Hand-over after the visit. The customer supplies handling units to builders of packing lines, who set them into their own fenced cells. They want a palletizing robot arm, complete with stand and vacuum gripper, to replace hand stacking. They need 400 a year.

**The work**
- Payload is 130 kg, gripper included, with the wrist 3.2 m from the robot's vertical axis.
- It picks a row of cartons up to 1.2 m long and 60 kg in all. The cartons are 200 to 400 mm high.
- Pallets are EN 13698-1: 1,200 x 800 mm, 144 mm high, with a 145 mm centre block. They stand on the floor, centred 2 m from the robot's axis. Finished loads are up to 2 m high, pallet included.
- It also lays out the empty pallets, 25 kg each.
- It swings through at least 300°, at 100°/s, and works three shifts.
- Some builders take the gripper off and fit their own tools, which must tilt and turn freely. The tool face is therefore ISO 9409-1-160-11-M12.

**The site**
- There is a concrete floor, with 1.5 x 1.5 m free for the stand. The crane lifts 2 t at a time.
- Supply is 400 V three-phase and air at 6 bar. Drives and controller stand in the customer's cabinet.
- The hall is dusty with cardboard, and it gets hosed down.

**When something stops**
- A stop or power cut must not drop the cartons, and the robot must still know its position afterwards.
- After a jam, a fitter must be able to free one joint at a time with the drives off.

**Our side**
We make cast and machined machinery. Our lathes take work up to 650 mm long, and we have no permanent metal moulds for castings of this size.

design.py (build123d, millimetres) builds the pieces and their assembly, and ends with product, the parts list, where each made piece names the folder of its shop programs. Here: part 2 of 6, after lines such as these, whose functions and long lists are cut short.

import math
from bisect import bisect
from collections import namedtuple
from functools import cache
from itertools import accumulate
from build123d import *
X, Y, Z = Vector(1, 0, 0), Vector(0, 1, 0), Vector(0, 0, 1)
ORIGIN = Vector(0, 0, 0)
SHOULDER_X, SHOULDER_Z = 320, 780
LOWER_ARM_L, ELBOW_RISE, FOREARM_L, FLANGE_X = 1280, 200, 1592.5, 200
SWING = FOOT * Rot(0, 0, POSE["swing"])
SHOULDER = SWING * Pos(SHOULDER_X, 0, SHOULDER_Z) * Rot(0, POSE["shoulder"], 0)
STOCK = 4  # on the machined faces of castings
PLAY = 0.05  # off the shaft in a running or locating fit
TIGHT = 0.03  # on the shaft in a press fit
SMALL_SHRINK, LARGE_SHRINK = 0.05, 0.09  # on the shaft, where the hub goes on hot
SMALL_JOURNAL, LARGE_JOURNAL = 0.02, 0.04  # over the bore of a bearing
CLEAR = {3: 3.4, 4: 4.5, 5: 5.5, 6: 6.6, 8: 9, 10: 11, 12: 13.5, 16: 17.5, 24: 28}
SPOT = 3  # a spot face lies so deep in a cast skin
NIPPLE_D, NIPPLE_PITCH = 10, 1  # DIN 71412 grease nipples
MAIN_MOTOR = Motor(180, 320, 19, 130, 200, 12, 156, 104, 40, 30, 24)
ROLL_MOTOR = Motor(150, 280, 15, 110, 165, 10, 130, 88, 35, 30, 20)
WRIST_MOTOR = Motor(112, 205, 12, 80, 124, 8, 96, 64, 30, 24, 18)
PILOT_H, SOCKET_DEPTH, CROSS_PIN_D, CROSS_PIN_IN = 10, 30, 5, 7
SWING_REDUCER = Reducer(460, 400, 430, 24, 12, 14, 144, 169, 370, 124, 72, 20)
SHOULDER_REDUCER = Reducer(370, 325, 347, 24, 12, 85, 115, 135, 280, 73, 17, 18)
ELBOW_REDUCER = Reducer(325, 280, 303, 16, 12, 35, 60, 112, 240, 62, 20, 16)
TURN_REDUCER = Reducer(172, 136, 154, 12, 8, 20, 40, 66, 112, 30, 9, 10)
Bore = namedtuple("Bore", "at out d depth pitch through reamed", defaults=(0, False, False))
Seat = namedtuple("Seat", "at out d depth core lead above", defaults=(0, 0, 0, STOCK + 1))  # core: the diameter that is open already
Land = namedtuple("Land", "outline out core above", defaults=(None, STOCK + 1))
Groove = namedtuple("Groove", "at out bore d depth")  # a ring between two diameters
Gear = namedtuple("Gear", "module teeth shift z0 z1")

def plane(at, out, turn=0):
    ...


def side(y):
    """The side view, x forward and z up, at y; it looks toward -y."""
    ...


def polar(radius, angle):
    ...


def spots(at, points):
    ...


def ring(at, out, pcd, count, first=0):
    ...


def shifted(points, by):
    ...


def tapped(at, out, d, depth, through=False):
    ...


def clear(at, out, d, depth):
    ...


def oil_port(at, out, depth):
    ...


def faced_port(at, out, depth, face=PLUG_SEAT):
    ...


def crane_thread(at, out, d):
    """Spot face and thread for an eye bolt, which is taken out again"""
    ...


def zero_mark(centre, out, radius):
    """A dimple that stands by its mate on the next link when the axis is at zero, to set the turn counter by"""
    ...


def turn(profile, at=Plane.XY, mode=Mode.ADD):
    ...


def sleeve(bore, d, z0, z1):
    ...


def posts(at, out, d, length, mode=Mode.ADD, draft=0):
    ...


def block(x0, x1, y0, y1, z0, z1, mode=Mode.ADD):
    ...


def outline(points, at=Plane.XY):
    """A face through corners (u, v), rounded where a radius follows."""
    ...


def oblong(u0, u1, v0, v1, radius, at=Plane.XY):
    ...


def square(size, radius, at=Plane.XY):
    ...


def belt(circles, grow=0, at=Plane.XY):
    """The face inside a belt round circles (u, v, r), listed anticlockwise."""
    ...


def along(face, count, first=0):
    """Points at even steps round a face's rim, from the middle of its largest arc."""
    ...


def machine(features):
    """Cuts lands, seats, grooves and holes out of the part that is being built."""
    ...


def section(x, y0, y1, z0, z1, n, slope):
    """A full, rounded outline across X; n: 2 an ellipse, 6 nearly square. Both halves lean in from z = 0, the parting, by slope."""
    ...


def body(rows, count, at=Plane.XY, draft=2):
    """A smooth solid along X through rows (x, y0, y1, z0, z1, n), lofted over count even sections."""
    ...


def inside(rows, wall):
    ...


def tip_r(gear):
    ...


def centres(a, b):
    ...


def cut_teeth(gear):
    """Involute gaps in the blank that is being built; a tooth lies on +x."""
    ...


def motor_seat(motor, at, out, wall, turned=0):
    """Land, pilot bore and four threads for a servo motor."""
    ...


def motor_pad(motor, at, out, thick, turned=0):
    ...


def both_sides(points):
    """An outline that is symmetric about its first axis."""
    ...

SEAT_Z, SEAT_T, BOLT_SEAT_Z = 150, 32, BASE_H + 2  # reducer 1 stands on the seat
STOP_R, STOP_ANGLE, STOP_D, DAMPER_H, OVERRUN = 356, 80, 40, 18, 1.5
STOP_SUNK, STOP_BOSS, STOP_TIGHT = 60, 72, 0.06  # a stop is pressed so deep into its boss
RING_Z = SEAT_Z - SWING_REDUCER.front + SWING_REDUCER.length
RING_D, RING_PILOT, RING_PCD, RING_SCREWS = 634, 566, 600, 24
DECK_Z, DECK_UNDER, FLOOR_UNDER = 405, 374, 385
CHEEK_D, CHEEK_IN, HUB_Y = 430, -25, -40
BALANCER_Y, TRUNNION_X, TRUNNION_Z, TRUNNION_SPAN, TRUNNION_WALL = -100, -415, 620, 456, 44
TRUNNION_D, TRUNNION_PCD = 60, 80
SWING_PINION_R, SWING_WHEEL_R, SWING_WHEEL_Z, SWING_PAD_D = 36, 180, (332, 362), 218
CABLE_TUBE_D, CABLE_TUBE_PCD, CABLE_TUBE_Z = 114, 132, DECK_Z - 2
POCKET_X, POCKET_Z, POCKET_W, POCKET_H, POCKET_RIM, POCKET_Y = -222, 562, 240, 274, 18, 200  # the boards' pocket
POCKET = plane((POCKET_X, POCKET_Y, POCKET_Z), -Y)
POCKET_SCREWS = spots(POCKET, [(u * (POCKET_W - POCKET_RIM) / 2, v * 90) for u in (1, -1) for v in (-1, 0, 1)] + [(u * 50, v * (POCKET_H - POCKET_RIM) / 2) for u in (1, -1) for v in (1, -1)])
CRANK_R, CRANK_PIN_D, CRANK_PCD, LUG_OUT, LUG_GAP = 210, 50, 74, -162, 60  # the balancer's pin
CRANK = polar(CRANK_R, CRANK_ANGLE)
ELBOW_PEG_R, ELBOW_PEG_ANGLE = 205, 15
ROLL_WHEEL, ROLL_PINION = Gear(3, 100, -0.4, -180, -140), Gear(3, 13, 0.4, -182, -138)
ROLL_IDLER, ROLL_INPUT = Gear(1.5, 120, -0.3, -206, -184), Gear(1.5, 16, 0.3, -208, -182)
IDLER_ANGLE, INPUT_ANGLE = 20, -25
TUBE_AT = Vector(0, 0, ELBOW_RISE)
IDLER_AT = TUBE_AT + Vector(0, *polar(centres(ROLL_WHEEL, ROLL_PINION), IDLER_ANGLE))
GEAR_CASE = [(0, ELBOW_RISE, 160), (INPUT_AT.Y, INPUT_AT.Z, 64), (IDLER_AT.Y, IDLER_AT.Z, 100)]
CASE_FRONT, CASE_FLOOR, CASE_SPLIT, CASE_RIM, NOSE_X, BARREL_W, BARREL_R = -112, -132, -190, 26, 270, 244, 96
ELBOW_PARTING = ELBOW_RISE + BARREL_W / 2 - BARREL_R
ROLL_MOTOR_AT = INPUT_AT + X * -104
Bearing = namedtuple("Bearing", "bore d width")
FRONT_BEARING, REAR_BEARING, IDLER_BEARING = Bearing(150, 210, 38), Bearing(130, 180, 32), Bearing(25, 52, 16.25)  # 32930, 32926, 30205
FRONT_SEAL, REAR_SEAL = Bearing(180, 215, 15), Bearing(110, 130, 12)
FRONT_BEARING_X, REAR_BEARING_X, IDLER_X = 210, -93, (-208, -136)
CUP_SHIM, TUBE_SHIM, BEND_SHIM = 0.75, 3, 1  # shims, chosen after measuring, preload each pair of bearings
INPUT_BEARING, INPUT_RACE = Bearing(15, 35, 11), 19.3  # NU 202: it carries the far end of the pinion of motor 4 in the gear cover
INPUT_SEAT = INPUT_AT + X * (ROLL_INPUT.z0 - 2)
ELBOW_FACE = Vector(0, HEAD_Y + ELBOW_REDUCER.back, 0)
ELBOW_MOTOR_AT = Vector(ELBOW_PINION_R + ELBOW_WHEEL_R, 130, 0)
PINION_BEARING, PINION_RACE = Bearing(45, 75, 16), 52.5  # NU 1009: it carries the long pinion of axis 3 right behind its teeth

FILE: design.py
PINION_SEAT = Vector(ELBOW_MOTOR_AT.X, -90, 0)
ELBOW_PEG_AT = spots(side(ELBOW_FACE.Y), [polar(ELBOW_PEG_R, ELBOW_PEG_ANGLE)])[0]
CASE_FACE = plane((CASE_SPLIT, 0, 0), X)
GEAR_CASE_SCREWS, GEAR_CASE_DOWELS = along(belt(GEAR_CASE, 17, CASE_FACE), 12), along(belt(GEAR_CASE, 16, CASE_FACE), 2, 1 / 12)
TOP_PAD_Z = ELBOW_RISE + BARREL_W / 2 + 3
LIFTING_EYE = Vector(170, -58, TOP_PAD_Z - 2)  # for the upper arm alone, with a sling round the forearm
ELBOW_HOSE_CLAMP = Vector(165, 55, TOP_PAD_Z)
HOOP_X = 240
HOOP_SCREWS = [Vector(HOOP_X, y, TOP_PAD_Z) for y in (-55, -20, 20, 55)]
ELBOW_GUARD_SCREWS = [Vector(x, 0, TOP_PAD_Z) for x in (-70, 105)]
SUMP_X, SUMP_W, SUMP_Z = 70, 160, -178
SUMP_CLAMP = Vector(SUMP_X - 30, -50, SUMP_Z)
SUMP_SCREWS = [Vector(SUMP_X + x, y, SUMP_Z) for x in (30, -30) for y in (8, 44)]
ELBOW_OIL = [(Vector(SUMP_X + 25, -50, SUMP_Z + SPOT), -Z), (Vector(SUMP_X + SUMP_W / 2 + SPOT, 10, -110), X)]


def cup_seat(at, out, bearing):
    """The blind seat of a countershaft's bearing and its shim."""
    return [Seat([at], out, bearing.d, bearing.width + CUP_SHIM, lead=0.5), Seat([at], out, bearing.d - 8, bearing.width + CUP_SHIM + 1)]


ELBOW_HOUSING_CUTS = [
    Seat([ELBOW_FACE], -Y, 350, core=ELBOW_REDUCER.pilot - 2 * STOCK),
    Seat([ELBOW_FACE], -Y, ELBOW_REDUCER.pilot, 55, ELBOW_REDUCER.pilot - 2 * STOCK, 1),
    tapped(ring(ELBOW_FACE, -Y, ELBOW_REDUCER.pcd, ELBOW_REDUCER.count), -Y, ELBOW_REDUCER.screw, 23),
    Seat([ELBOW_PEG_AT], -Y, 112),
    Seat([ELBOW_PEG_AT], -Y, STOP_D, STOP_SUNK, lead=1),
    Seat([PINION_SEAT], -Y, PINION_BEARING.d - 0.04, PINION_BEARING.width, PINION_BEARING.d - 2 * STOCK, 1),  # P7: no thrust acts on this ring
    *motor_seat(MAIN_MOTOR, ELBOW_MOTOR_AT, Y, 16),
    Seat([TUBE_AT + X * NOSE_X], X, 330, core=190),
    Seat([TUBE_AT + X * NOSE_X], X, FRONT_SEAL.d, FRONT_SEAL.width + 3, FRONT_BEARING.d - 2 * STOCK, 1),
    Seat([TUBE_AT + X * NOSE_X], X, FRONT_BEARING.d, NOSE_X - FRONT_BEARING_X, 194),
    *motor_seat(ROLL_MOTOR, ROLL_MOTOR_AT, X, ROLL_MOTOR_AT.X - CASE_FLOOR + 1, INPUT_ANGLE),
    Land(belt(GEAR_CASE, CASE_RIM + 1, CASE_FACE), -X, belt(GEAR_CASE, 0, CASE_FACE)),
    Seat([TUBE_AT + X * CASE_FLOOR], -X, REAR_BEARING.d, REAR_BEARING_X - CASE_FLOOR, 164, 1),
    *cup_seat(IDLER_AT + X * IDLER_X[1], -X, IDLER_BEARING),
    zero_mark(TUBE_AT + X * (NOSE_X - 12), -Y, BARREL_W / 2),  # in line with the seam of the forearm's guard
    tapped(GEAR_CASE_SCREWS, -X, 8, 19),
    Bore(GEAR_CASE_DOWELS, -X, 8, 14, reamed=True),
    *crane_thread([LIFTING_EYE], Z, 16),
    tapped([ELBOW_HOSE_CLAMP], Z, 12, 19),
    tapped(HOOP_SCREWS + ELBOW_GUARD_SCREWS, Z, 6, 12),
    *(cut for at, out in ELBOW_OIL for cut in faced_port([at], out, 22, 36)),
    tapped([SUMP_CLAMP, *SUMP_SCREWS], -Z, 8, 14),
]


@cache
def elbow_housing_outside():
    with BuildPart() as housing:
        loft([belt(GEAR_CASE, grow, plane((x, 0, 0), X)) for x, grow in ((CASE_SPLIT - STOCK, CASE_RIM), (CASE_SPLIT + 30, CASE_RIM), (CASE_SPLIT + 44, 16), (CASE_FRONT - 8, 14), (CASE_FRONT, 6))], ruled=True)
        extrude(outline([(CASE_FRONT, ELBOW_PARTING), (CASE_FRONT, ELBOW_PARTING + 200), (CASE_FRONT - 4, ELBOW_PARTING + 200)], side(0)), 400, both=True, mode=Mode.SUBTRACT)  # draft
        extrude(square(BARREL_W, BARREL_R, plane(TUBE_AT + X * (CASE_FRONT - 5), X)), NOSE_X + STOCK - CASE_FRONT + 5)
        chamfer(housing.edges().group_by(Axis.X)[-1], 8)
        turn([(0, ELBOW_FACE.Y - STOCK), (172, ELBOW_FACE.Y - STOCK), (172, -152), (158, -125), (146, -90), (128, -72), (100, -66), (0, -66)], plane(ORIGIN, Y))
        turn([(0, -110), (70, -110), (88, -60), (80, 40), (84, ELBOW_MOTOR_AT.Y - 25), (0, ELBOW_MOTOR_AT.Y - 25)], plane((ELBOW_MOTOR_AT.X, 0, 0), Y))
        motor_pad(MAIN_MOTOR, ELBOW_MOTOR_AT, Y, 30)
        motor_pad(ROLL_MOTOR, ROLL_MOTOR_AT, X, 28, INPUT_ANGLE)
        posts([IDLER_AT + X * (CASE_FRONT + 4)], -X, 76, 10)
        extrude(outline([(-120, 100), (-120, 36), (-5, -120), (40, -60), (40, 100)], side(-8)), 16, dir=Y)  # web from the gear case to the motor's neck
        extrude(belt([(ELBOW_PEG_AT.X, ELBOW_PEG_AT.Z, STOP_BOSS / 2), (*polar(150, ELBOW_PEG_ANGLE), 40)], at=side(ELBOW_FACE.Y - STOCK)), STOP_SUNK + 8 + STOCK, dir=Y)
        extrude(oblong(139, NOSE_X - 5, -81, 81, 12, Plane.XY.offset(TOP_PAD_Z - 40)), 40, taper=1.5)
        posts(ELBOW_GUARD_SCREWS, -Z, 30, 8, draft=-5)
        posts([ELBOW_OIL[1][0] + X * STOCK], -X, 32, 12)
        extrude(oblong(SUMP_X - SUMP_W / 2, SUMP_X + SUMP_W / 2, SUMP_Z, 20, 36, side(70)), 180, dir=-Y)
    return housing.part


@cache
def elbow_housing_room():
    cored, front, rear = ELBOW_REDUCER.pilot / 2 - STOCK, FRONT_BEARING.d / 2 - STOCK, REAR_BEARING.d / 2 - STOCK
    seat, neck, long = PINION_BEARING.d / 2 - STOCK, MAIN_MOTOR.pilot / 2 - STOCK, ELBOW_MOTOR_AT.Y + 10 - PINION_SEAT.Y
    with BuildPart() as room:
        turn([(0, ELBOW_FACE.Y - 10), (cored, ELBOW_FACE.Y - 10), (cored, -132), (124, -118), (120, PINION_SEAT.Y), (0, PINION_SEAT.Y)], plane(ORIGIN, Y))
        extrude(oblong(SUMP_X - SUMP_W / 2 + 12, SUMP_X + SUMP_W / 2 - 14, SUMP_Z + 22, 0, 24, side(59)), 145, dir=-Y)
        posts([(SUMP_X - 30, -80, -90)], -Y, 40, 20)  # oil way from the reducer to the sump
        posts([PINION_SEAT], Y, PINION_BEARING.d + 28, PINION_BEARING.width + 10, Mode.SUBTRACT)
        turn([(0, -50), (seat + 8, -50), (seat + 8, 0), (seat, 0), (seat, 30), (neck, 55), (neck, long), (0, long)], plane(PINION_SEAT, Y))
        extrude(belt(GEAR_CASE, 0, plane((CASE_FLOOR, 0, 0), X)), CASE_FLOOR - CASE_SPLIT + 10, dir=-X)
        posts([IDLER_AT + X * IDLER_X[1]], X, 76, 10, Mode.SUBTRACT)
        posts([ROLL_MOTOR_AT + X * 10], -X, ROLL_MOTOR.pilot - 2 * STOCK, 45)
        turn([(0, CASE_FLOOR - 1), (rear, CASE_FLOOR - 1), (rear, REAR_BEARING_X - STOCK), (83, REAR_BEARING_X - STOCK), (83, -78), (106, -50), (106, 130), (98, 145),
              (98, FRONT_BEARING_X + STOCK), (front, FRONT_BEARING_X + STOCK), (front, NOSE_X + 10), (0, NOSE_X + 10)], plane(TUBE_AT, X))
    return room.part


def make_elbow_housing():
    with BuildPart() as housing:
        add(elbow_housing_outside())
        add(elbow_housing_room(), mode=Mode.SUBTRACT)
        machine(ELBOW_HOUSING_CUTS)
    return housing.part


# ---------------------------------------------------------------- wrist fork and the gears of axis 5
BEND_WHEEL, BEND_PINION = Gear(3, 73, -0.4, 126, 166), Gear(3, 15, 0.4, 125, 167)
SECOND_WHEEL, SECOND_PINION = Gear(2, 71, -0.3, 169, 191), Gear(2, 15, 0.3, 167, 192)
FIRST_WHEEL, BEND_INPUT = Gear(1.5, 74, -0.3, 122, 140), Gear(1.5, 15, 0.3, 120, 142)
SECOND_X = -centres(BEND_WHEEL, BEND_PINION)
FIRST_X = SECOND_X - centres(SECOND_WHEEL, SECOND_PINION)
BEND_MOTOR_AT = Vector(FIRST_X - centres(FIRST_WHEEL, BEND_INPUT), 87, 0)
TUBE_END, EXTENDER_L = 385, 630  # the extender is as long as the lathe takes
JOINT_D, JOINT_PCD, JOINT_SCREWS, JOINT_T, JOINT_SPIGOT = 220, 192, 12, 25, 160  # flanges of the forearm
GUARD_FIX = 18  # the guard's screws, from the flanges' faces
WRIST_REAR = Vector(TUBE_END + EXTENDER_L - FOREARM_L, 0, 0)
WRIST_ROWS = [(-455, -122, 122, -122, 122, 2.1), (-400, -131, 131, -124, 124, 2.6), (-330, -134, 136, -124, 124, 3.2), (-250, -134, 138, -119, 119, 3.6), (-186, -130, 134, -104, 104, 3.6)]
WRIST_WALL, WRIST_DRAFT, FORK_GAP, FORK_WALL_Y, GEAR_SIDE_Y, CABLE_SIDE_Y = 12, 1.5, 178, 113, 168, -140
FORK_CHEEK, FORK_RIM = [(0, 0, 117), (-297, 0, 82)], 18
FORK_NOSE = FORK_CHEEK[0][2] + FORK_RIM
BEND_BEARING, SHAFT_BEARING, SHAFT_Y = Bearing(100, 140, 20), Bearing(20, 47, 15.25), (FORK_WALL_Y, 193)  # 71920, 30204
BEND_SEAL, BEND_SEAL_Y, BEND_BOSS_Y = Bearing(100, 120, 10), 92, 123  # the gear case's shaft seal lies behind its bearing
BEND_SEATS = [(Y * BEND_BOSS_Y, Y), (Y * -FORK_WALL_Y, -Y)]
TILT_MARK_ANGLE = 60  # from the top of the tilting housing; the fork's zero mark stands level with it
BEND_MARK_Z = polar(TURN_REDUCER.d / 2, TILT_MARK_ANGLE)[0]
FORK_SCREWS = [(p.X, p.Y) for p in along(belt(FORK_CHEEK, 10), 14)]
FORK_DOWELS = [(p.X, p.Y) for p in along(belt(FORK_CHEEK, 9), 2, 1 / 14)]
SHAFT_SEATS = [Vector(x, FORK_WALL_Y, 0) for x in (SECOND_X, FIRST_X)]
NECK_CLAMP, CHEEK_CLAMP = Vector(-500, -58, 0), Vector(-165, -FORK_WALL_Y, 20)
WRIST_FORK_CUTS = [
    tapped([Vector(NECK_CLAMP.X, -92, 0)], -Y, 8, 34, True),
    tapped([CHEEK_CLAMP], -Y, 8, 14),
    *(tapped([WRIST_REAR + X * GUARD_FIX + out * (JOINT_D / 2)], out, 6, 11) for out in (Z, -Z)),
    Seat([WRIST_REAR], -X, JOINT_D + 4, core=JOINT_SPIGOT - 2 * STOCK),
    Seat([WRIST_REAR], -X, JOINT_SPIGOT, 6, JOINT_SPIGOT - 2 * STOCK, 1),
    tapped(ring(WRIST_REAR, X, JOINT_PCD, JOINT_SCREWS, 15), -X, 12, 23),
    Bore(ring(WRIST_REAR, X, JOINT_PCD, 1), -X, 10, 14, reamed=True),
    *(cut for y, out in ((GEAR_SIDE_Y, Y), (CABLE_SIDE_Y, -Y)) for cut in (
        Land(belt(FORK_CHEEK, FORK_RIM + 1, side(y)), out, belt(FORK_CHEEK, 0, side(y))),
        tapped(spots(side(y), FORK_SCREWS), out, 6, 13))),
    *(Seat([at], out, BEND_BEARING.d, BEND_BEARING.width, BEND_SEAL.d - 2 * STOCK, 1) for at, out in BEND_SEATS),
    Seat([Y * BEND_BOSS_Y], Y, BEND_SEAL.d, BEND_BOSS_Y - BEND_SEAL_Y, BEND_SEAL.d - 2 * STOCK),
    *(cut for at in SHAFT_SEATS for cut in cup_seat(at, Y, SHAFT_BEARING)),
    zero_mark(Y * -(FORK_GAP / 2 + 8), X.rotate(Axis.Y, -math.degrees(math.asin(BEND_MARK_Z / FORK_NOSE))), FORK_NOSE),
    Bore(spots(side(GEAR_SIDE_Y), FORK_DOWELS), Y, 6, 12, reamed=True),
    *motor_seat(WRIST_MOTOR, BEND_MOTOR_AT, -Y, FORK_WALL_Y - BEND_MOTOR_AT.Y + 1),
]


@cache
def wrist_fork_outside():
    start = WRIST_ROWS[0][0]
    with BuildPart() as fork:
        add(body(WRIST_ROWS, 8, draft=WRIST_DRAFT))
        add(Solid.make_loft([section(*row, math.tan(math.radians(WRIST_DRAFT))) for row in ((start - 3, *inside(WRIST_ROWS, 24)[0][1:]), WRIST_ROWS[0])], True))
        turn([(0, WRIST_REAR.X - STOCK), (JOINT_D / 2, WRIST_REAR.X - STOCK), (JOINT_D / 2, WRIST_REAR.X + 36), (92, WRIST_REAR.X + 50), (92, start - 25), (106, start + 1), (0, start + 1)], plane(ORIGIN, X))
        for y, out in ((GEAR_SIDE_Y, Y), (CABLE_SIDE_Y, -Y)):
            extrude(belt(FORK_CHEEK, FORK_RIM, side(out.Y * FORK_GAP / 2)), abs(y) + STOCK - FORK_GAP / 2, dir=out)
    return fork.part


@cache
def wrist_fork_room():
    start, throat = WRIST_ROWS[0][0], WRIST_ROWS[-1][0]
    with BuildPart() as room:
        add(body(inside(WRIST_ROWS, WRIST_WALL), 8, draft=WRIST_DRAFT))
        block(start + 16, throat - WRIST_WALL, -200, 200, -200, 200, Mode.INTERSECT)
        for out in (Y, -Y):
            extrude(belt(FORK_CHEEK, FORK_RIM - 4, side(out.Y * (FORK_WALL_Y - 16))), 70, dir=out, mode=Mode.SUBTRACT)
        posts(SHAFT_SEATS[1:], -Y, SHAFT_BEARING.d + 16, FORK_WALL_Y - FORK_GAP / 2, Mode.SUBTRACT)
        extrude(square(WRIST_MOTOR.side, WRIST_MOTOR.flange, plane(BEND_MOTOR_AT - Y * STOCK, Y)), 20, mode=Mode.SUBTRACT)
        posts([WRIST_REAR - X * 10], X, JOINT_SPIGOT - 2 * STOCK, 170)
        posts([NECK_CLAMP], -Y, 26, 40, Mode.SUBTRACT)
        posts([ORIGIN], -Y, BEND_BEARING.d - 12, -CABLE_SIDE_Y)
        for out in (Y, -Y):
            extrude(belt(FORK_CHEEK, 0, side(out.Y * FORK_WALL_Y)), 70, dir=out)
        posts([Y * FORK_WALL_Y], Y, BEND_BEARING.d + 22, BEND_BOSS_Y - FORK_WALL_Y, Mode.SUBTRACT)
        posts([ORIGIN], Y, BEND_SEAL.d - 2 * STOCK, GEAR_SIDE_Y)
        extrude(square(148, 30, plane((BEND_MOTOR_AT.X, -FORK_WALL_Y - 5, 0), Y)), 60)  # motor 5 goes in here
        posts([BEND_MOTOR_AT - Y * 10], Y, WRIST_MOTOR.pilot - 2 * STOCK, 45)
    return room.part


def make_wrist_fork():
    with BuildPart() as fork:
        add(wrist_fork_outside())
        add(wrist_fork_room(), mode=Mode.SUBTRACT)
        machine(WRIST_FORK_CUTS)
    return fork.part


# ---------------------------------------------------------------- tilting housing
TURN_OUT_X, TURN_MOTOR_AT, TILT_REAR, TILT_SIDE, TILT_RECESS, TILT_CAVITY = 175, Vector(70, 0, 0), -60, 86, 4, 122
TILT_FACE = Vector(TURN_OUT_X - TURN_REDUCER.back, 0, 0)
BEND_PCD, BEND_SCREWS = 78, 8
WHEEL_HOLES, WHEEL_DOWEL, WHEEL_DOWEL_IN = ring(ORIGIN, Z, BEND_PCD, 12), 12, 15  # ten screws and two hardened dowels carry the torque of axis 5
WHEEL_DOWEL_BORE = WHEEL_DOWEL + 0.03  # in the wheel, ground so that it just slides over the m6 dowels
WHEEL_SCREWS, WHEEL_DOWELS = WHEEL_HOLES[1:6] + WHEEL_HOLES[7:], WHEEL_HOLES[::6]
HUB_END = TILT_SIDE - TILT_RECESS
WHEEL_SEAT = plane(Y * HUB_END, Y)
TILT_COVER_SCREWS = [Vector(TILT_REAR, y, z) for y in (71, -71) for z in (32, -32)]
TILT_OIL = [(Vector(96, 0, way * 88), Z * way) for way in (1, -1)]
TILT_MARK = Z.rotate(Axis.X, TILT_MARK_ANGLE)
TILT_HOUSING_CUTS = [
    Seat([TILT_FACE], X, TURN_REDUCER.d + 4, core=TURN_REDUCER.pilot - 20),
    Seat([TILT_FACE], X, TURN_REDUCER.pilot, 28, TURN_REDUCER.pilot - 20, 1),
    tapped(ring(TILT_FACE, X, TURN_REDUCER.pcd, TURN_REDUCER.count, 15), X, TURN_REDUCER.screw, 18),
    Land(square(166, 30, plane((TILT_REAR, 0, 0), X)), -X, square(TILT_CAVITY, 16, plane((TILT_REAR, 0, 0), X))),
    tapped(TILT_COVER_SCREWS, -X, 6, 13),
    *motor_seat(WRIST_MOTOR, TURN_MOTOR_AT, -X, 25),
    *(cut for out, screws_ in ((Y, spots(WHEEL_SEAT, WHEEL_SCREWS)), (-Y, ring(Y * -HUB_END, -Y, BEND_PCD, BEND_SCREWS))) for cut in (
        Seat([out * TILT_SIDE], out, 124),
        Seat([out * TILT_SIDE], out, BEND_BEARING.bore, TILT_RECESS, lead=0.5),
        tapped(screws_, out, 10, HUB_END - TILT_CAVITY / 2, True))),
    Bore(spots(WHEEL_SEAT, WHEEL_DOWELS), Y, WHEEL_DOWEL, WHEEL_DOWEL_IN - 1, reamed=True),
    *(cut for at, out in TILT_OIL for cut in faced_port([at], out, 32, 34)),
    zero_mark(TILT_FACE - X * 8, TILT_MARK, TURN_REDUCER.d / 2),  # for the fork's mark and the tool flange's
]


@cache
def tilt_housing_outside():
    with BuildPart() as housing:
        loft([outline([(81, 0), (79, high, r), (-79, high, r), (-81, 0), (-79, -high, r), (79, -high, r)], plane((x, 0, 0), X))  # the sides lean in from the parting
              for x, high, r in ((TILT_REAR - STOCK, 76, 34), (60, 80, 38), (92, 78, 70))], ruled=True)
        turn([(0, 62), (76, 62), (TURN_REDUCER.d / 2, 76), (TURN_REDUCER.d / 2, TILT_FACE.X + STOCK), (0, TILT_FACE.X + STOCK)], plane(ORIGIN, X))
        posts([Y * -(TILT_SIDE + STOCK)], Y, 118, 2 * (TILT_SIDE + STOCK))
        for at, out in TILT_OIL:
            posts([at - out * 12], out, 32, 12 + STOCK, draft=3)
    return housing.part


@cache
def tilt_housing_room():
    with BuildPart() as room:
        extrude(square(TILT_CAVITY, 16, plane(TURN_MOTOR_AT - X * STOCK, -X)), 140)
        posts([ORIGIN], X, WRIST_MOTOR.pilot - 2 * STOCK, 100)
        posts([TURN_MOTOR_AT + X * 24], X, TURN_REDUCER.pilot - 20, 55)
        posts([ORIGIN], -Y, 56, 100)  # cable way
    return room.part


def make_tilt_housing():
    with BuildPart() as housing:
        add(tilt_housing_outside())
        add(tilt_housing_room(), mode=Mode.SUBTRACT)
        machine(TILT_HOUSING_CUTS)
    return housing.part


# ---------------------------------------------------------------- small pieces of frame and shoulder
def turned(profile, cuts=()):
    with BuildPart() as piece:
        turn(profile)
        machine(cuts)
    return piece.part


TUBE_RINGS, TUBE_LAND = (SWING_WHEEL_Z[1] - 12, DECK_UNDER + 14), CABLE_TUBE_D / 2 - 0.15  # its O-rings seal in the reducer's hollow and in the deck
CABLE_TUBE = [(49, SEAT_Z, 2), (TUBE_LAND - 2, SEAT_Z, 1.5), (TUBE_LAND - 2, TUBE_RINGS[0] - 16), (TUBE_LAND, TUBE_RINGS[0] - 8),
              *(p for z in TUBE_RINGS for p in ((TUBE_LAND, z - 2), (CABLE_TUBE_D / 2 - 2.5, z - 2), (CABLE_TUBE_D / 2 - 2.5, z + 2), (TUBE_LAND, z + 2))),
              (TUBE_LAND, CABLE_TUBE_Z), (74, CABLE_TUBE_Z), (74, CABLE_TUBE_Z + 10, 1), (49, CABLE_TUBE_Z + 10, 5)]
CABLE_TUBE_SCREWS = ring((0, 0, CABLE_TUBE_Z + 10), Z, CABLE_TUBE_PCD, 3, -90)
CABLE_TUBE_CUTS = [clear(CABLE_TUBE_SCREWS, Z, 6, 10)]
# The swing flange joins the carrier of reducer 1 to the frame's ring. Its bore is notched for the three planets, and its screws stand between them
APRON_D, APRON_BORE, APRON_T, APRON_RIM, APRON_RECESS, APRON_NOTCH, APRON_RING = 630, 296, 30, 22, 3, 108, 572
APRON_Z = RING_Z - APRON_RIM
APRON_SCREWS = [Vector(*polar(162, 60 + 120 * post + 9.5 * (k - 2.5))) for post in range(3) for k in range(6)]
RING_GROOVE = 2.4  # deep, for a 3 mm O-ring in a face
SWING_FLANGE_CUTS = [
    clear(shifted(APRON_SCREWS, Z * (APRON_Z + APRON_T)), Z, 16, APRON_T),
    clear(ring(Z * RING_Z, Z, RING_PCD, RING_SCREWS), Z, 12, APRON_RIM),
    Seat([Z * APRON_Z], -Z, SWING_REDUCER.hub, APRON_RECESS, APRON_BORE, 0.5),
    Groove([Z * (APRON_Z + APRON_T)], Z, RING_PILOT - 0.3, APRON_D + 4, APRON_T - APRON_RIM),
    Groove([Z * RING_Z], Z, APRON_RING - 1, APRON_RING + 7, RING_GROOVE),
]
DISH_Y, DISH_RIM, SHOULDER_MOTOR_Y = HUB_Y + SHOULDER_REDUCER.back, 40, 148
MOTOR_FLANGE = [(SHOULDER_REDUCER.pilot / 2, DISH_Y, 1), (SHOULDER_REDUCER.d / 2, DISH_Y, 1), (SHOULDER_REDUCER.d / 2, DISH_Y + DISH_RIM, 1), (160, DISH_Y + DISH_RIM), (151, SHOULDER_MOTOR_Y - 12),
                (140, SHOULDER_MOTOR_Y), (MAIN_MOTOR.pilot / 2, SHOULDER_MOTOR_Y, 1), (MAIN_MOTOR.pilot / 2, DISH_Y + 46), (134, DISH_Y + 46, 3), (134, DISH_Y + 22), (SHOULDER_REDUCER.pilot / 2, DISH_Y + 22)]
SHOULDER_OIL = [Vector(*polar(122, angle), SHOULDER_MOTOR_Y) for angle in (-90, -20, 90)]  # filler, level and drain
MOTOR_FLANGE_CUTS = [clear(ring(Z * (DISH_Y + DISH_RIM), Z, SHOULDER_REDUCER.pcd, SHOULDER_REDUCER.count), Z, 12, DISH_RIM), tapped(ring(Z * SHOULDER_MOTOR_Y, Z, MAIN_MOTOR.pcd, 4, 45), Z, 12, 27, True),
                     oil_port(SHOULDER_OIL, Z, 27)]


def make_cable_tube():
    return turned(CABLE_TUBE, CABLE_TUBE_CUTS)


def swing_flange_blank():
    with BuildSketch() as blank:
        Circle(APRON_D / 2)
        Circle(APRON_BORE / 2, mode=Mode.SUBTRACT)
        with PolarLocations(SWING_REDUCER.crank, 3):
            Circle(APRON_NOTCH / 2, mode=Mode.SUBTRACT)
        fillet(blank.vertices().filter_by(lambda corner: Vector(corner).length < APRON_BORE / 2 + 1), 5)
    return blank.face()


def make_swing_flange():
    with BuildPart() as flange:
        extrude(Pos(0, 0, APRON_Z) * swing_flange_blank(), APRON_T, dir=Z)
        machine(SWING_FLANGE_CUTS)
    return flange.part


def make_motor_flange():
    return turned(MOTOR_FLANGE, MOTOR_FLANGE_CUTS)


# The boards hang behind their cover
COVER_T, BOARD_T, BUTTON_PITCH, BUTTON_D, PLUG_PINS_IN = 5, 1.6, 22, 12, 8.9
Board = namedtuple("Board", "w h y gap")
BRAKE_BOARD, MEASURE_BOARD = Board(160, 60, -62, 15), Board(190, 104, -62, 45)
BRAKE_AMPS = (0.8, 0.8, 0.8, 0.7, 0.5, 0.5)
# sockets: x, and the nets from pin 1 on
BRAKE_SOCKET = (0, ["GND"] * 8 + ["+24V", *(f"BRAKE{k}" for k in range(1, 7)), "RELEASE"])
# each cable's screen has a pin of its own, and goes from there to the frame by the board's brass standoffs
BUS_SOCKET = (-66, ["GND", "RX-", "TX-", "SCREEN", "+24V", "RX+", "TX+", "SCREEN"])
RESOLVER_SOCKETS = [(x, [net for pole in "-+" for k in range(3 * n - 2, 3 * n + 1) for net in (f"SIN{k}{pole}", f"COS{k}{pole}", f"EXC{n}" if pole == "+" else "GND", "SCREEN")]) for n, x in ((1, -25), (2, 25))]
BUTTONS = [(BUTTON_PITCH * (k - 2.5), -14) for k in range(6)]  # on the brake board


def board_holes(board):
    return [Vector(u * (board.w / 2 - 6), v * (board.h / 2 - 6), 0) for u in (1, -1) for v in (1, -1)] + [Vector(0, board.h / 2 - 28, 0)] * (board is BRAKE_BOARD)


CELL_AT, CELL_PEGS, CELL_PEG_D = (22, -34), ((2.75, 6), (49.23, -6)), 2.64  # Keystone 2460 holder for an AA cell
COVER_BUTTONS = [Vector(x, y + BRAKE_BOARD.y, COVER_T) for x, y in BUTTONS]
BUTTON_ROW, BUTTON_GUARD_T = Plane.XY.shift_origin((0, COVER_BUTTONS[0].Y)), 10  # the caps lie 6 deep in a slot as wide as a finger
BUTTON_GUARD_SCREWS = spots(BUTTON_ROW, [(way * 4 * BUTTON_PITCH, 0) for way in (1, -1)])
BUTTON_GUARD_CUTS = [clear(shifted(BUTTON_GUARD_SCREWS, Z * BUTTON_GUARD_T), Z, 6, BUTTON_GUARD_T)]
BOARD_COVER_CUTS = [tapped([p + Vector(0, board.y, COVER_T) for board in (BRAKE_BOARD, MEASURE_BOARD) for p in board_holes(board)], Z, 4, COVER_T, True),
                    tapped(shifted(BUTTON_GUARD_SCREWS, Z * COVER_T), Z, 6, COVER_T, True)]


def make_board_cover():
    with BuildPart() as cover:
        extrude(oblong(-POCKET_W / 2, POCKET_W / 2, -POCKET_H / 2, POCKET_H / 2, 28), COVER_T)
        posts([POCKET.to_local_coords(p) for p in POCKET_SCREWS], Z, CLEAR[6], COVER_T, Mode.SUBTRACT)
        posts(COVER_BUTTONS, -Z, BUTTON_D, COVER_T, Mode.SUBTRACT)
        machine(BOARD_COVER_CUTS)
    return cover.part


def make_button_guard():
    with BuildPart() as guard:
        extrude(oblong(-4.5 * BUTTON_PITCH, 4.5 * BUTTON_PITCH, -22, 22, 10, BUTTON_ROW), BUTTON_GUARD_T)
        extrude(oblong(-3 * BUTTON_PITCH, 3 * BUTTON_PITCH, -11, 11, 8, BUTTON_ROW), BUTTON_GUARD_T, mode=Mode.SUBTRACT)
        machine(BUTTON_GUARD_CUTS)
    return guard.part


def make_board(board, *sockets, pegs=()):
    with BuildPart() as laminate:
        extrude(oblong(-board.w / 2, board.w / 2, -board.h / 2, board.h / 2, 3), BOARD_T)
        posts(board_holes(board), Z, 4.3, BOARD_T, Mode.SUBTRACT)
        for x, nets in sockets:  # the pegs of Micro-Fit 43045 sockets
            span = 1.5 * len(nets) - 7.3
            posts([(x + u, board.h / 2 - PLUG_PINS_IN + 4.32) for u in ((span / 2, -span / 2) if len(nets) > 6 else (0,))], Z, 3, BOARD_T, Mode.SUBTRACT)
        for peg in pegs:
            posts([peg], Z, CELL_PEG_D, BOARD_T, Mode.SUBTRACT)
    return laminate.part


def make_brake_board():
    return make_board(BRAKE_BOARD, BRAKE_SOCKET)


def make_measurement_board():
    return make_board(MEASURE_BOARD, BUS_SOCKET, *RESOLVER_SOCKETS, pegs=shifted(CELL_PEGS, Vector(CELL_AT)))


# ---------------------------------------------------------------- balancer: z runs from the trunnions to the eye, with the rod fully in
DRUM_D, DRUM_BORE, DRUM_REAR, DRUM_FLOOR, DRUM_NOSE, DRUM_FLANGE, DRUM_PCD = 312, 290, -260, 335, 362, 350, 324  # it reaches as far back as its springs need
DRUM_BOSS = TRUNNION_SPAN / 2 - TRUNNION_WALL - 6
TRUNNION_BUSH, ROD_BUSH, EYE_BEARING = Bearing(45, 51, 26), Bearing(45, 51, 40), Bearing(CRANK_PIN_D, 90, 23)  # the last is a 22210
GUIDE_D, GUIDE_PCD, GUIDE_T, GUIDE_TAIL = 86, 112, 16, 134  # the piston stays 70 clear of the tail with the stop's buffer crushed flat
ROD_WIPER, ROD_THREAD, ROD_PITCH = Bearing(45, 55, 7), 27, 2
PISTON_FACE, PISTON_HUB, EYE_SHANK, EYE_T, EYE_R = -234, -180, 155, 40, 58
Spring = namedtuple("Spring", "d wire coils free step")  # step: how far its seats stand in from the piston's face and the drum's floor
SPRINGS = {
    "Balancer spring": Spring(282, 28, 8.5, 855, 0),
    "Middle spring": Spring(218, 24, 9.5, 710, 8),
    "Inner spring": Spring(162, 18, 13, 695, 16),
}
END_COVER_T, END_CAP_PCD = 12, 126
TRUNNION = Vector(TRUNNION_X, BALANCER_Y, TRUNNION_Z)
ROD_LINE = (SWING.inverse() * SHOULDER * Pos(CRANK[0], BALANCER_Y, CRANK[1])).position - TRUNNION
EYE_IN = math.hypot(SHOULDER_X - TRUNNION_X, SHOULDER_Z - TRUNNION_Z) - CRANK_R
ROD_OUT = ROD_LINE.length - EYE_IN
DRUM = SWING * Plane(TRUNNION, x_dir=Y, z_dir=ROD_LINE).location
ROD = DRUM * Pos(0, 0, ROD_OUT)
BALANCER_HOUSING_CUTS = [
    Seat([Z * DRUM_REAR], -Z, DRUM_FLANGE + 4, core=DRUM_BORE),
    tapped(ring(Z * DRUM_REAR, Z, DRUM_PCD, 8, 22.5), -Z, 12, 28, True),
    Seat([Z * DRUM_NOSE], Z, 150, core=GUIDE_D - 2 * STOCK),
    Seat([Z * DRUM_NOSE], Z, GUIDE_D, DRUM_NOSE - DRUM_FLOOR + 1, GUIDE_D - 2 * STOCK, 1),
    tapped(ring(Z * DRUM_NOSE, Z, GUIDE_PCD, 6), Z, 10, 22),
    *(cut for out in (X, -X) for cut in (Seat([out * DRUM_BOSS], out, 96), Seat([out * DRUM_BOSS], out, TRUNNION_BUSH.d, TRUNNION_BUSH.width + 1, lead=1))),
]
END_COVER_CUTS = [tapped(ring(ORIGIN, Z, END_CAP_PCD, 4), Z, 6, END_COVER_T, True)]
END_CAP = [(52, 0, 1), (72, 0), (72, 6, 1), (55, 6), (42, 20, 2), (0, 20), (0, 15), (39, 15), (52, 2)]
END_CAP_CUTS = [clear(ring(Z * 6, Z, END_CAP_PCD, 4), Z, 6, 6)]


def spring_seats(face, way):
    """Steps that rise from a face toward the axis; each centres a spring by its bore."""
    return [p for s in SPRINGS.values() for r in [s.d / 2 - s.wire - 1.5] for p in ((r, face + way * s.step), (r, face + way * (s.step + 8), 2))]


def fitted_length(spring):
    return DRUM_FLOOR - ROD_OUT - PISTON_FACE - 2 * spring.step


PISTON = [(0, PISTON_FACE - 20), (DRUM_BORE / 2 - 4, PISTON_FACE - 20, 5), (DRUM_BORE / 2 - 4, PISTON_FACE, 1), *spring_seats(PISTON_FACE, 1), (36, PISTON_FACE + 24), (36, PISTON_HUB, 2), (0, PISTON_HUB)]
PISTON_CUTS = [Bore([Z * PISTON_HUB], Z, ROD_THREAD, 48, ROD_PITCH)]
ROD_SHOULDER, ROD_R = EYE_IN - EYE_SHANK, (ROD_BUSH.bore - PLAY) / 2
STUD_R, NECK_R = ROD_THREAD / 2, ROD_THREAD / 2 - 1.5
PULL_ROD = [(0, PISTON_HUB - 44), (STUD_R, PISTON_HUB - 44, 2), (STUD_R, PISTON_HUB - 6), (NECK_R, PISTON_HUB - 6), (NECK_R, PISTON_HUB), (ROD_R, PISTON_HUB, 1),
            (ROD_R, ROD_SHOULDER, 1), (NECK_R, ROD_SHOULDER), (NECK_R, ROD_SHOULDER + 6), (STUD_R, ROD_SHOULDER + 6), (STUD_R, ROD_SHOULDER + 36, 2), (0, ROD_SHOULDER + 36)]
ROD_STUDS = [(PISTON_HUB - 6, PULL_ROD[0][1]), (ROD_SHOULDER + 6, PULL_ROD[-1][1])]
GUIDE_END = DRUM_NOSE + GUIDE_T
WIPER_SEAT = GUIDE_END - ROD_WIPER.width

ROD_GUIDE = [(ROD_BUSH.d / 2, GUIDE_TAIL, 1), (34, GUIDE_TAIL, 3), (34, DRUM_FLOOR - 30), ((GUIDE_D - PLAY) / 2, DRUM_FLOOR - 10), ((GUIDE_D - PLAY) / 2, DRUM_NOSE), (68, DRUM_NOSE), (68, GUIDE_END, 2),
             (ROD_WIPER.d / 2, GUIDE_END, 1), (ROD_WIPER.d / 2, WIPER_SEAT), (ROD_BUSH.d / 2, WIPER_SEAT, 0.5), (ROD_BUSH.d / 2, WIPER_SEAT - ROD_BUSH.width), (24, WIPER_SEAT - ROD_BUSH.width),
             (24, GUIDE_TAIL + ROD_BUSH.width), (ROD_BUSH.d / 2, GUIDE_TAIL + ROD_BUSH.width)]  # the room between the bushes is packed with grease
ROD_GUIDE_CUTS = [clear(ring(Z * GUIDE_END, Z, GUIDE_PCD, 6), Z, 10, GUIDE_T)]
ROD_EYE_CUTS = [Seat([Z * (EYE_T / 2)], Z, EYE_BEARING.d, (EYE_T + EYE_BEARING.width) / 2, EYE_BEARING.d - 8, 1), Bore([X * -EYE_SHANK], -X, ROD_THREAD, 41, ROD_PITCH)]
TRUNNION_SHOULDER = TRUNNION_SPAN / 2 - DRUM_BOSS - 3.3
TRUNNION_PIN = [(0, -TRUNNION_SHOULDER - 28), ((TRUNNION_BUSH.bore - PLAY) / 2, -TRUNNION_SHOULDER - 28, 1.5), ((TRUNNION_BUSH.bore - PLAY) / 2, -TRUNNION_SHOULDER), ((TRUNNION_D - PLAY) / 2, -TRUNNION_SHOULDER, 1),
                ((TRUNNION_D - PLAY) / 2, 0), (49, 0), (49, 12, 1), (0, 12)]
TRUNNION_PIN_CUTS = [clear(ring(Z * 12, Z, TRUNNION_PCD, 4, 45), Z, 8, 12), Bore([Z * 12], Z, NIPPLE_D, 10, NIPPLE_PITCH), Bore([Z * 12], Z, 8, 12 - TRUNNION_PIN[0][1], through=True)]  # grease way to the bush
CRANK_PIN = [(0, LUG_OUT - HUB_Y + 4), ((CRANK_PIN_D - 0.02) / 2, LUG_OUT - HUB_Y + 4, 2), ((CRANK_PIN_D - 0.02) / 2, 0), (44, 0), (44, 8, 1), (0, 8)]
CRANK_PIN_CUTS = [clear(ring(Z * 8, Z, CRANK_PCD, 4, 45), Z, 6, 8)]
EYE_SPACER = [(r, z, 0.5) for r, z in sleeve(CRANK_PIN_D + 0.2, 60, 0, (LUG_GAP - EYE_BEARING.width) / 2 - 0.1)]


@cache
def balancer_housing_outside():
    with BuildPart() as drum:
        shell = [(0, DRUM_REAR - STOCK), (DRUM_FLANGE / 2, DRUM_REAR - STOCK), (DRUM_FLANGE / 2, DRUM_REAR + 27, 4), (DRUM_D / 2, DRUM_REAR + 28, 3), (DRUM_D / 2, DRUM_FLOOR + 18, 30),
                 (73, DRUM_FLOOR + 21, 4), (70, DRUM_NOSE + STOCK), (0, DRUM_NOSE + STOCK)]
        revolve(outline(shell, Plane.XZ), Axis.Z)
        posts([X * -(DRUM_BOSS + STOCK)], X, 90, 2 * (DRUM_BOSS + STOCK))
    return drum.part


@cache
def balancer_housing_room():
    with BuildPart() as room:
        turn([(0, DRUM_REAR - 10), (DRUM_BORE / 2, DRUM_REAR - 10), (DRUM_BORE / 2, DRUM_FLOOR, 3), *spring_seats(DRUM_FLOOR, -1), (GUIDE_D / 2 + 3, DRUM_FLOOR - 24), (GUIDE_D / 2 + 3, DRUM_FLOOR),
              (GUIDE_D / 2 - STOCK, DRUM_FLOOR), (GUIDE_D / 2 - STOCK, DRUM_NOSE + 10), (0, DRUM_NOSE + 10)])
    return room.part


def make_balancer_housing():
    with BuildPart() as drum:
        add(balancer_housing_outside())
        add(balancer_housing_room(), mode=Mode.SUBTRACT)
        machine(BALANCER_HOUSING_CUTS)
    return drum.part


def make_balancer_cover():
    with BuildPart() as cover:
        turn(sleeve(90, DRUM_FLANGE, -END_COVER_T, 0))  # the press tool reaches the piston through the middle
        machine([clear(ring(ORIGIN, Z, DRUM_PCD, 8, 22.5), Z, 12, END_COVER_T), *END_COVER_CUTS])
    return cover.part


def make_balancer_cap():
    return turned(END_CAP, END_CAP_CUTS)


def make_balancer_piston():
    return turned(PISTON, PISTON_CUTS)


def coil(spring):
    return turned(sleeve(spring.d - 2 * spring.wire, spring.d, 0, fitted_length(spring)))


def make_balancer_spring():
    return coil(SPRINGS["Balancer spring"])


def make_middle_spring():
    return coil(SPRINGS["Middle spring"])


def make_inner_spring():
    return coil(SPRINGS["Inner spring"])


def make_pull_rod():
    return turned(PULL_ROD)


def make_rod_guide():
    return turned(ROD_GUIDE, ROD_GUIDE_CUTS)


def rod_eye_blank():
    with BuildSketch() as blank:
        Circle(EYE_R)
        add(outline(both_sides([(-24, 52), (-EYE_SHANK, 25)])))
        Circle(EYE_BEARING.d / 2 - 4, mode=Mode.SUBTRACT)
    return blank.face()


def make_rod_eye():
    with BuildPart() as eye:
        extrude(rod_eye_blank(), EYE_T / 2, both=True)
        machine(ROD_EYE_CUTS)
    return eye.part


def make_trunnion_pin():
    return turned(TRUNNION_PIN, TRUNNION_PIN_CUTS)


def make_crank_pin():
    return turned(CRANK_PIN, CRANK_PIN_CUTS)


def make_eye_spacer():
    return turned(EYE_SPACER)


# ---------------------------------------------------------------- shafts and gears
Key = namedtuple("Key", "shaft w h depth length z")  # DIN 6885 A, on +x
Geared = namedtuple("Geared", "gear profile key cuts", defaults=(None, ()))
ROLL_KEY, IDLER_KEY, SECOND_KEY, FIRST_KEY = Key(120, 16, 10, 6, 45, -153), Key(30, 8, 7, 4, 20, -196), Key(38, 10, 8, 5, 22, 179), Key(25, 8, 7, 4, 18, 131)
IDLER_JOURNAL, SHAFT_JOURNAL, INPUT_JOURNAL = (bearing.bore + SMALL_JOURNAL for bearing in (IDLER_BEARING, SHAFT_BEARING, INPUT_BEARING))
FRONT_JOURNAL, REAR_JOURNAL, BEND_JOURNAL = (bearing.bore + LARGE_JOURNAL for bearing in (FRONT_BEARING, REAR_BEARING, BEND_BEARING))
NUT_THREAD, NUT_PITCH, NUT_D, NUT_W, NUT_SPAN, TUBE_REAR = 115, 2, 145, 32, (-214, -183), -250
NUT_SCREW, NUT_SCREW_L, NUT_SCREW_Z = 10, 12, 10  # three set screws lock the nut on its thread
NUT_CUTS = [tapped([out * (NUT_D / 2) + Z * NUT_SCREW_Z], out, NUT_SCREW, (NUT_D - NUT_THREAD) / 2, True) for out in ring(ORIGIN, Z, 2, 3, 45)]
# The roll wheel is shrunk on, which holds 4000 N m, and the nut draws it against the shaft's shoulder.
ROLL_SEAT, ROLL_SHOULDER = ROLL_KEY.shaft + LARGE_SHRINK, REAR_BEARING_X - REAR_BEARING.width - TUBE_SHIM
TUBE_SHAFT = [(43, TUBE_REAR, 3), (REAR_SEAL.bore / 2, TUBE_REAR, 2), (REAR_SEAL.bore / 2, NUT_SPAN[0]), (NUT_THREAD / 2, NUT_SPAN[0], 1.5), (NUT_THREAD / 2, NUT_SPAN[1]), (NUT_THREAD / 2 - 1.5, NUT_SPAN[1]), (NUT_THREAD / 2 - 1.5, -178),
              (ROLL_SEAT / 2, -178, 0.5), (ROLL_SEAT / 2, ROLL_SHOULDER), (REAR_JOURNAL / 2, ROLL_SHOULDER, 1), (REAR_JOURNAL / 2, -70), (72, -30), (72, FRONT_BEARING_X - 6), (FRONT_JOURNAL / 2, FRONT_BEARING_X - 2),
              (FRONT_JOURNAL / 2, FRONT_BEARING_X + FRONT_BEARING.width), (FRONT_SEAL.bore / 2, FRONT_BEARING_X + FRONT_BEARING.width, 2), (FRONT_SEAL.bore / 2, 300), (JOINT_D / 2, TUBE_END - 36), (JOINT_D / 2, TUBE_END, 1),
              (JOINT_SPIGOT / 2, TUBE_END, 1), (JOINT_SPIGOT / 2, TUBE_END - 6), (76, TUBE_END - 6), (76, 320), (58, 240), (58, -30), (43, -110)]
TUBE_SHAFT_CUTS = [tapped(ring(Z * TUBE_END, Z, JOINT_PCD, JOINT_SCREWS, 15), Z, 12, 23), Bore(ring(Z * TUBE_END, Z, JOINT_PCD, 1), Z, 10, 14, reamed=True),
                   *(tapped([Z * (TUBE_END - GUARD_FIX) + out * (JOINT_D / 2)], out, 6, 11) for out in (Y, -Y))]
EXTENDER_D, EXTENDER_BORE = 164, 142
EXTENDER_END = [(EXTENDER_BORE / 2, -5), (JOINT_SPIGOT / 2 - PLAY, -5, 1), (JOINT_SPIGOT / 2 - PLAY, 0), (JOINT_D / 2, 0, 1), (JOINT_D / 2, JOINT_T), (EXTENDER_D / 2 + 3, JOINT_T), (EXTENDER_D / 2 + 3, JOINT_T + 10), (EXTENDER_D / 2, JOINT_T + 30)]
EXTENDER = EXTENDER_END + [(p[0], EXTENDER_L - p[1], *p[2:]) for p in reversed(EXTENDER_END)]
EXTENDER_CUTS = [cut for z, out in ((0, -Z), (EXTENDER_L, Z)) for cut in (clear(ring(Z * z, Z, JOINT_PCD, JOINT_SCREWS, 15), out, 12, JOINT_T), Bore(ring(Z * z, Z, JOINT_PCD, 1), out, 10, 14, reamed=True))]


def wheel_profile(gear, bore, hub, z0, z1):
    low = [(hub / 2, z0), (hub / 2, gear.z0)] * (z0 < gear.z0)
    high = [(hub / 2, gear.z1), (hub / 2, z1)] * (z1 > gear.z1)
    return [(bore / 2, z0, 0.5), *low, (tip_r(gear), gear.z0), (tip_r(gear), gear.z1), *high, (bore / 2, z1, 0.5)]


def shaft_profile(start, steps):
    """A solid shaft of (diameter, z of its end) in turn."""
    profile, z = [(0, start)], start
    for (before, _), (d, end), (after, _) in zip([(0, 0)] + steps, steps, steps[1:] + [(0, 0)]):
        profile += [(d / 2, z, 0.5) if before < d else (d / 2, z), (d / 2, end, 0.5) if after < d else (d / 2, end)]
        z = end
    return profile + [(0, z)]


def motor_pinion(motor, gear, face, way, tip=None, *journal):
    """A pinion whose shank is pressed and pinned into the motor's shaft; z runs from the motor's face into the motor. A journal's steps run from tip to the teeth."""
    z0, z1 = sorted(way * (z - face) for z in (gear.z0, gear.z1))
    pin = Bore([(motor.socket / 2, 0, CROSS_PIN_IN - motor.nose)], X, CROSS_PIN_D, motor.socket, through=True)
    return Geared(gear._replace(z0=z0, z1=z1), shaft_profile(tip or z0, [*journal, (2 * tip_r(gear), z1), (motor.socket + TIGHT, SOCKET_DEPTH - motor.nose)]), cuts=[pin])


BEND_WEB, TRUNNION_END = 144, 121
INPUT_SHOULDER = INPUT_SEAT.X - ROLL_MOTOR_AT.X
GEARS = {
    "roll_wheel": Geared(ROLL_WHEEL, wheel_profile(ROLL_WHEEL, ROLL_KEY.shaft, 150, ROLL_WHEEL.z0, ROLL_SHOULDER), ROLL_KEY),
    "roll_pinion_shaft": Geared(ROLL_PINION, shaft_profile(IDLER_X[0] - IDLER_BEARING.width, [(IDLER_JOURNAL, IDLER_X[0] + 0.5), (IDLER_KEY.shaft + TIGHT, ROLL_PINION.z0), (2 * tip_r(ROLL_PINION), ROLL_PINION.z1),
                                                                                             (32, IDLER_X[1]), (IDLER_JOURNAL, IDLER_X[1] + IDLER_BEARING.width)]), IDLER_KEY),
    "roll_first_wheel": Geared(ROLL_IDLER, wheel_profile(ROLL_IDLER, IDLER_KEY.shaft, 42, IDLER_X[0], ROLL_PINION.z0), IDLER_KEY),
    "roll_motor_pinion": motor_pinion(ROLL_MOTOR, ROLL_INPUT, ROLL_MOTOR_AT.X, 1, INPUT_SHOULDER - INPUT_BEARING.width, (INPUT_JOURNAL, INPUT_SHOULDER), (18.5, ROLL_INPUT.z0 - ROLL_MOTOR_AT.X)),
    "bend_wheel": Geared(BEND_WHEEL, [(0, HUB_END), (BEND_JOURNAL / 2, HUB_END, 1), (BEND_JOURNAL / 2, BEND_BOSS_Y), (57, BEND_BOSS_Y), (57, BEND_WHEEL.z0), (tip_r(BEND_WHEEL), BEND_WHEEL.z0),
                                      (tip_r(BEND_WHEEL), BEND_WHEEL.z1), (92, BEND_WHEEL.z1, 1), (92, BEND_WEB, 3), (0, BEND_WEB)],
                         cuts=[clear(shifted(WHEEL_SCREWS, Z * BEND_WEB), Z, 10, BEND_WEB - HUB_END), Bore(shifted(WHEEL_DOWELS, Z * HUB_END), -Z, WHEEL_DOWEL_BORE, WHEEL_DOWEL_IN, reamed=True)]),
    "bend_second_shaft": Geared(BEND_PINION, shaft_profile(SHAFT_Y[0] - SHAFT_BEARING.width, [(SHAFT_JOURNAL, SHAFT_Y[0]), (30, BEND_PINION.z0), (2 * tip_r(BEND_PINION), BEND_PINION.z1),
                                                                                             (SECOND_KEY.shaft + SMALL_SHRINK, SECOND_WHEEL.z1), (27, SHAFT_Y[1]), (SHAFT_JOURNAL, SHAFT_Y[1] + SHAFT_BEARING.width)]), SECOND_KEY),
    "bend_second_wheel": Geared(SECOND_WHEEL, wheel_profile(SECOND_WHEEL, SECOND_KEY.shaft, 54, BEND_PINION.z1, SECOND_WHEEL.z1), SECOND_KEY),
    "bend_first_shaft": Geared(SECOND_PINION, shaft_profile(SHAFT_Y[0] - SHAFT_BEARING.width, [(SHAFT_JOURNAL, SHAFT_Y[0] + 0.5), (FIRST_KEY.shaft + TIGHT, SECOND_PINION.z0), (2 * tip_r(SECOND_PINION), SECOND_PINION.z1),
                                                                                              (25.5, SHAFT_Y[1]), (SHAFT_JOURNAL, SHAFT_Y[1] + SHAFT_BEARING.width)]), FIRST_KEY),
    "bend_first_wheel": Geared(FIRST_WHEEL, wheel_profile(FIRST_WHEEL, FIRST_KEY.shaft, 38, SHAFT_Y[0], SECOND_PINION.z0), FIRST_KEY),
    "bend_motor_pinion": motor_pinion(WRIST_MOTOR, BEND_INPUT, BEND_MOTOR_AT.Y, -1),
}


def key_seat(key):
    at, reach = Plane((key.shaft / 2 - key.depth, 0, key.z), x_dir=Z, z_dir=X), (key.length - key.w) / 2
    return Land(belt([(reach, 0, key.w / 2), (-reach, 0, key.w / 2)], at=at), X, above=key.depth + 1)


def keyway_top(key):
    return key.shaft / 2 - key.depth + key.h + 0.3


def make_gear(name):
    gear, profile, key, cuts = GEARS[name]
    with BuildPart() as piece:
        turn(profile)
        if key and profile[0][0]:
            block(0, keyway_top(key), -key.w / 2, key.w / 2, key.z - 50, key.z + 50, Mode.SUBTRACT)
        elif key:
            machine([key_seat(key)])
        machine(cuts)
        cut_teeth(gear)
    return piece.part


def make_roll_wheel():
    return make_gear("roll_wheel")


def make_roll_pinion_shaft():
    return make_gear("roll_pinion_shaft")


def make_roll_first_wheel():
    return make_gear("roll_first_wheel")


def make_roll_motor_pinion():
    return make_gear("roll_motor_pinion")


def make_bend_wheel():
    return make_gear("bend_wheel")


def make_bend_second_shaft():
    return make_gear("bend_second_shaft")


def make_bend_second_wheel():
    return make_gear("bend_second_wheel")


def make_bend_first_shaft():
    return make_gear("bend_first_shaft")


def make_bend_first_wheel():
    return make_gear("bend_first_wheel")


def make_bend_motor_pinion():
    return make_gear("bend_motor_pinion")


def make_tube_shaft():
    return turned(TUBE_SHAFT, [*TUBE_SHAFT_CUTS, key_seat(ROLL_KEY)])


def make_arm_extender():
    return turned(EXTENDER, EXTENDER_CUTS)


WRIST_TRUNNION = [(28, HUB_END, 2), (BEND_JOURNAL / 2, HUB_END, 1), (BEND_JOURNAL / 2, FORK_WALL_Y + BEND_SHIM), (57, FORK_WALL_Y + BEND_SHIM), (57, TRUNNION_END, 1), (28, TRUNNION_END, 2)]
CARRIER_ANGLE = 112.5  # of the clamp that carries the leads of motor 6 round with the wrist
TRUNNION_CLAMP = Vector(*polar(41, CARRIER_ANGLE), TRUNNION_END)
WRIST_TRUNNION_CUTS = [clear(ring(Z * TRUNNION_END, Z, BEND_PCD, BEND_SCREWS), Z, 10, TRUNNION_END - HUB_END), tapped([TRUNNION_CLAMP], Z, 8, 14)]
TOOL_D, TOOL_PCD, TOOL_PILOT, TOOL_T, TOOL_DOWEL, DISC_PCD, DISC_FLOOR = 200, 160, 100, 18, 12, 76, 184  # ISO 9409-1-160-11-M12
TOOL_DISC = [(0, TURN_OUT_X), (TURN_REDUCER.hub / 2, TURN_OUT_X), (TURN_REDUCER.hub / 2, TURN_OUT_X - 4, 0.5), (68, TURN_OUT_X - 4, 1), (68, FLANGE_X - TOOL_T), (TOOL_D / 2, FLANGE_X - TOOL_T, 1), (TOOL_D / 2, FLANGE_X, 1),
             (TOOL_PILOT / 2, FLANGE_X, 1), (TOOL_PILOT / 2, DISC_FLOOR), (0, DISC_FLOOR)]
TOOL_HOLES = ring(Z * FLANGE_X, Z, TOOL_PCD, 12)
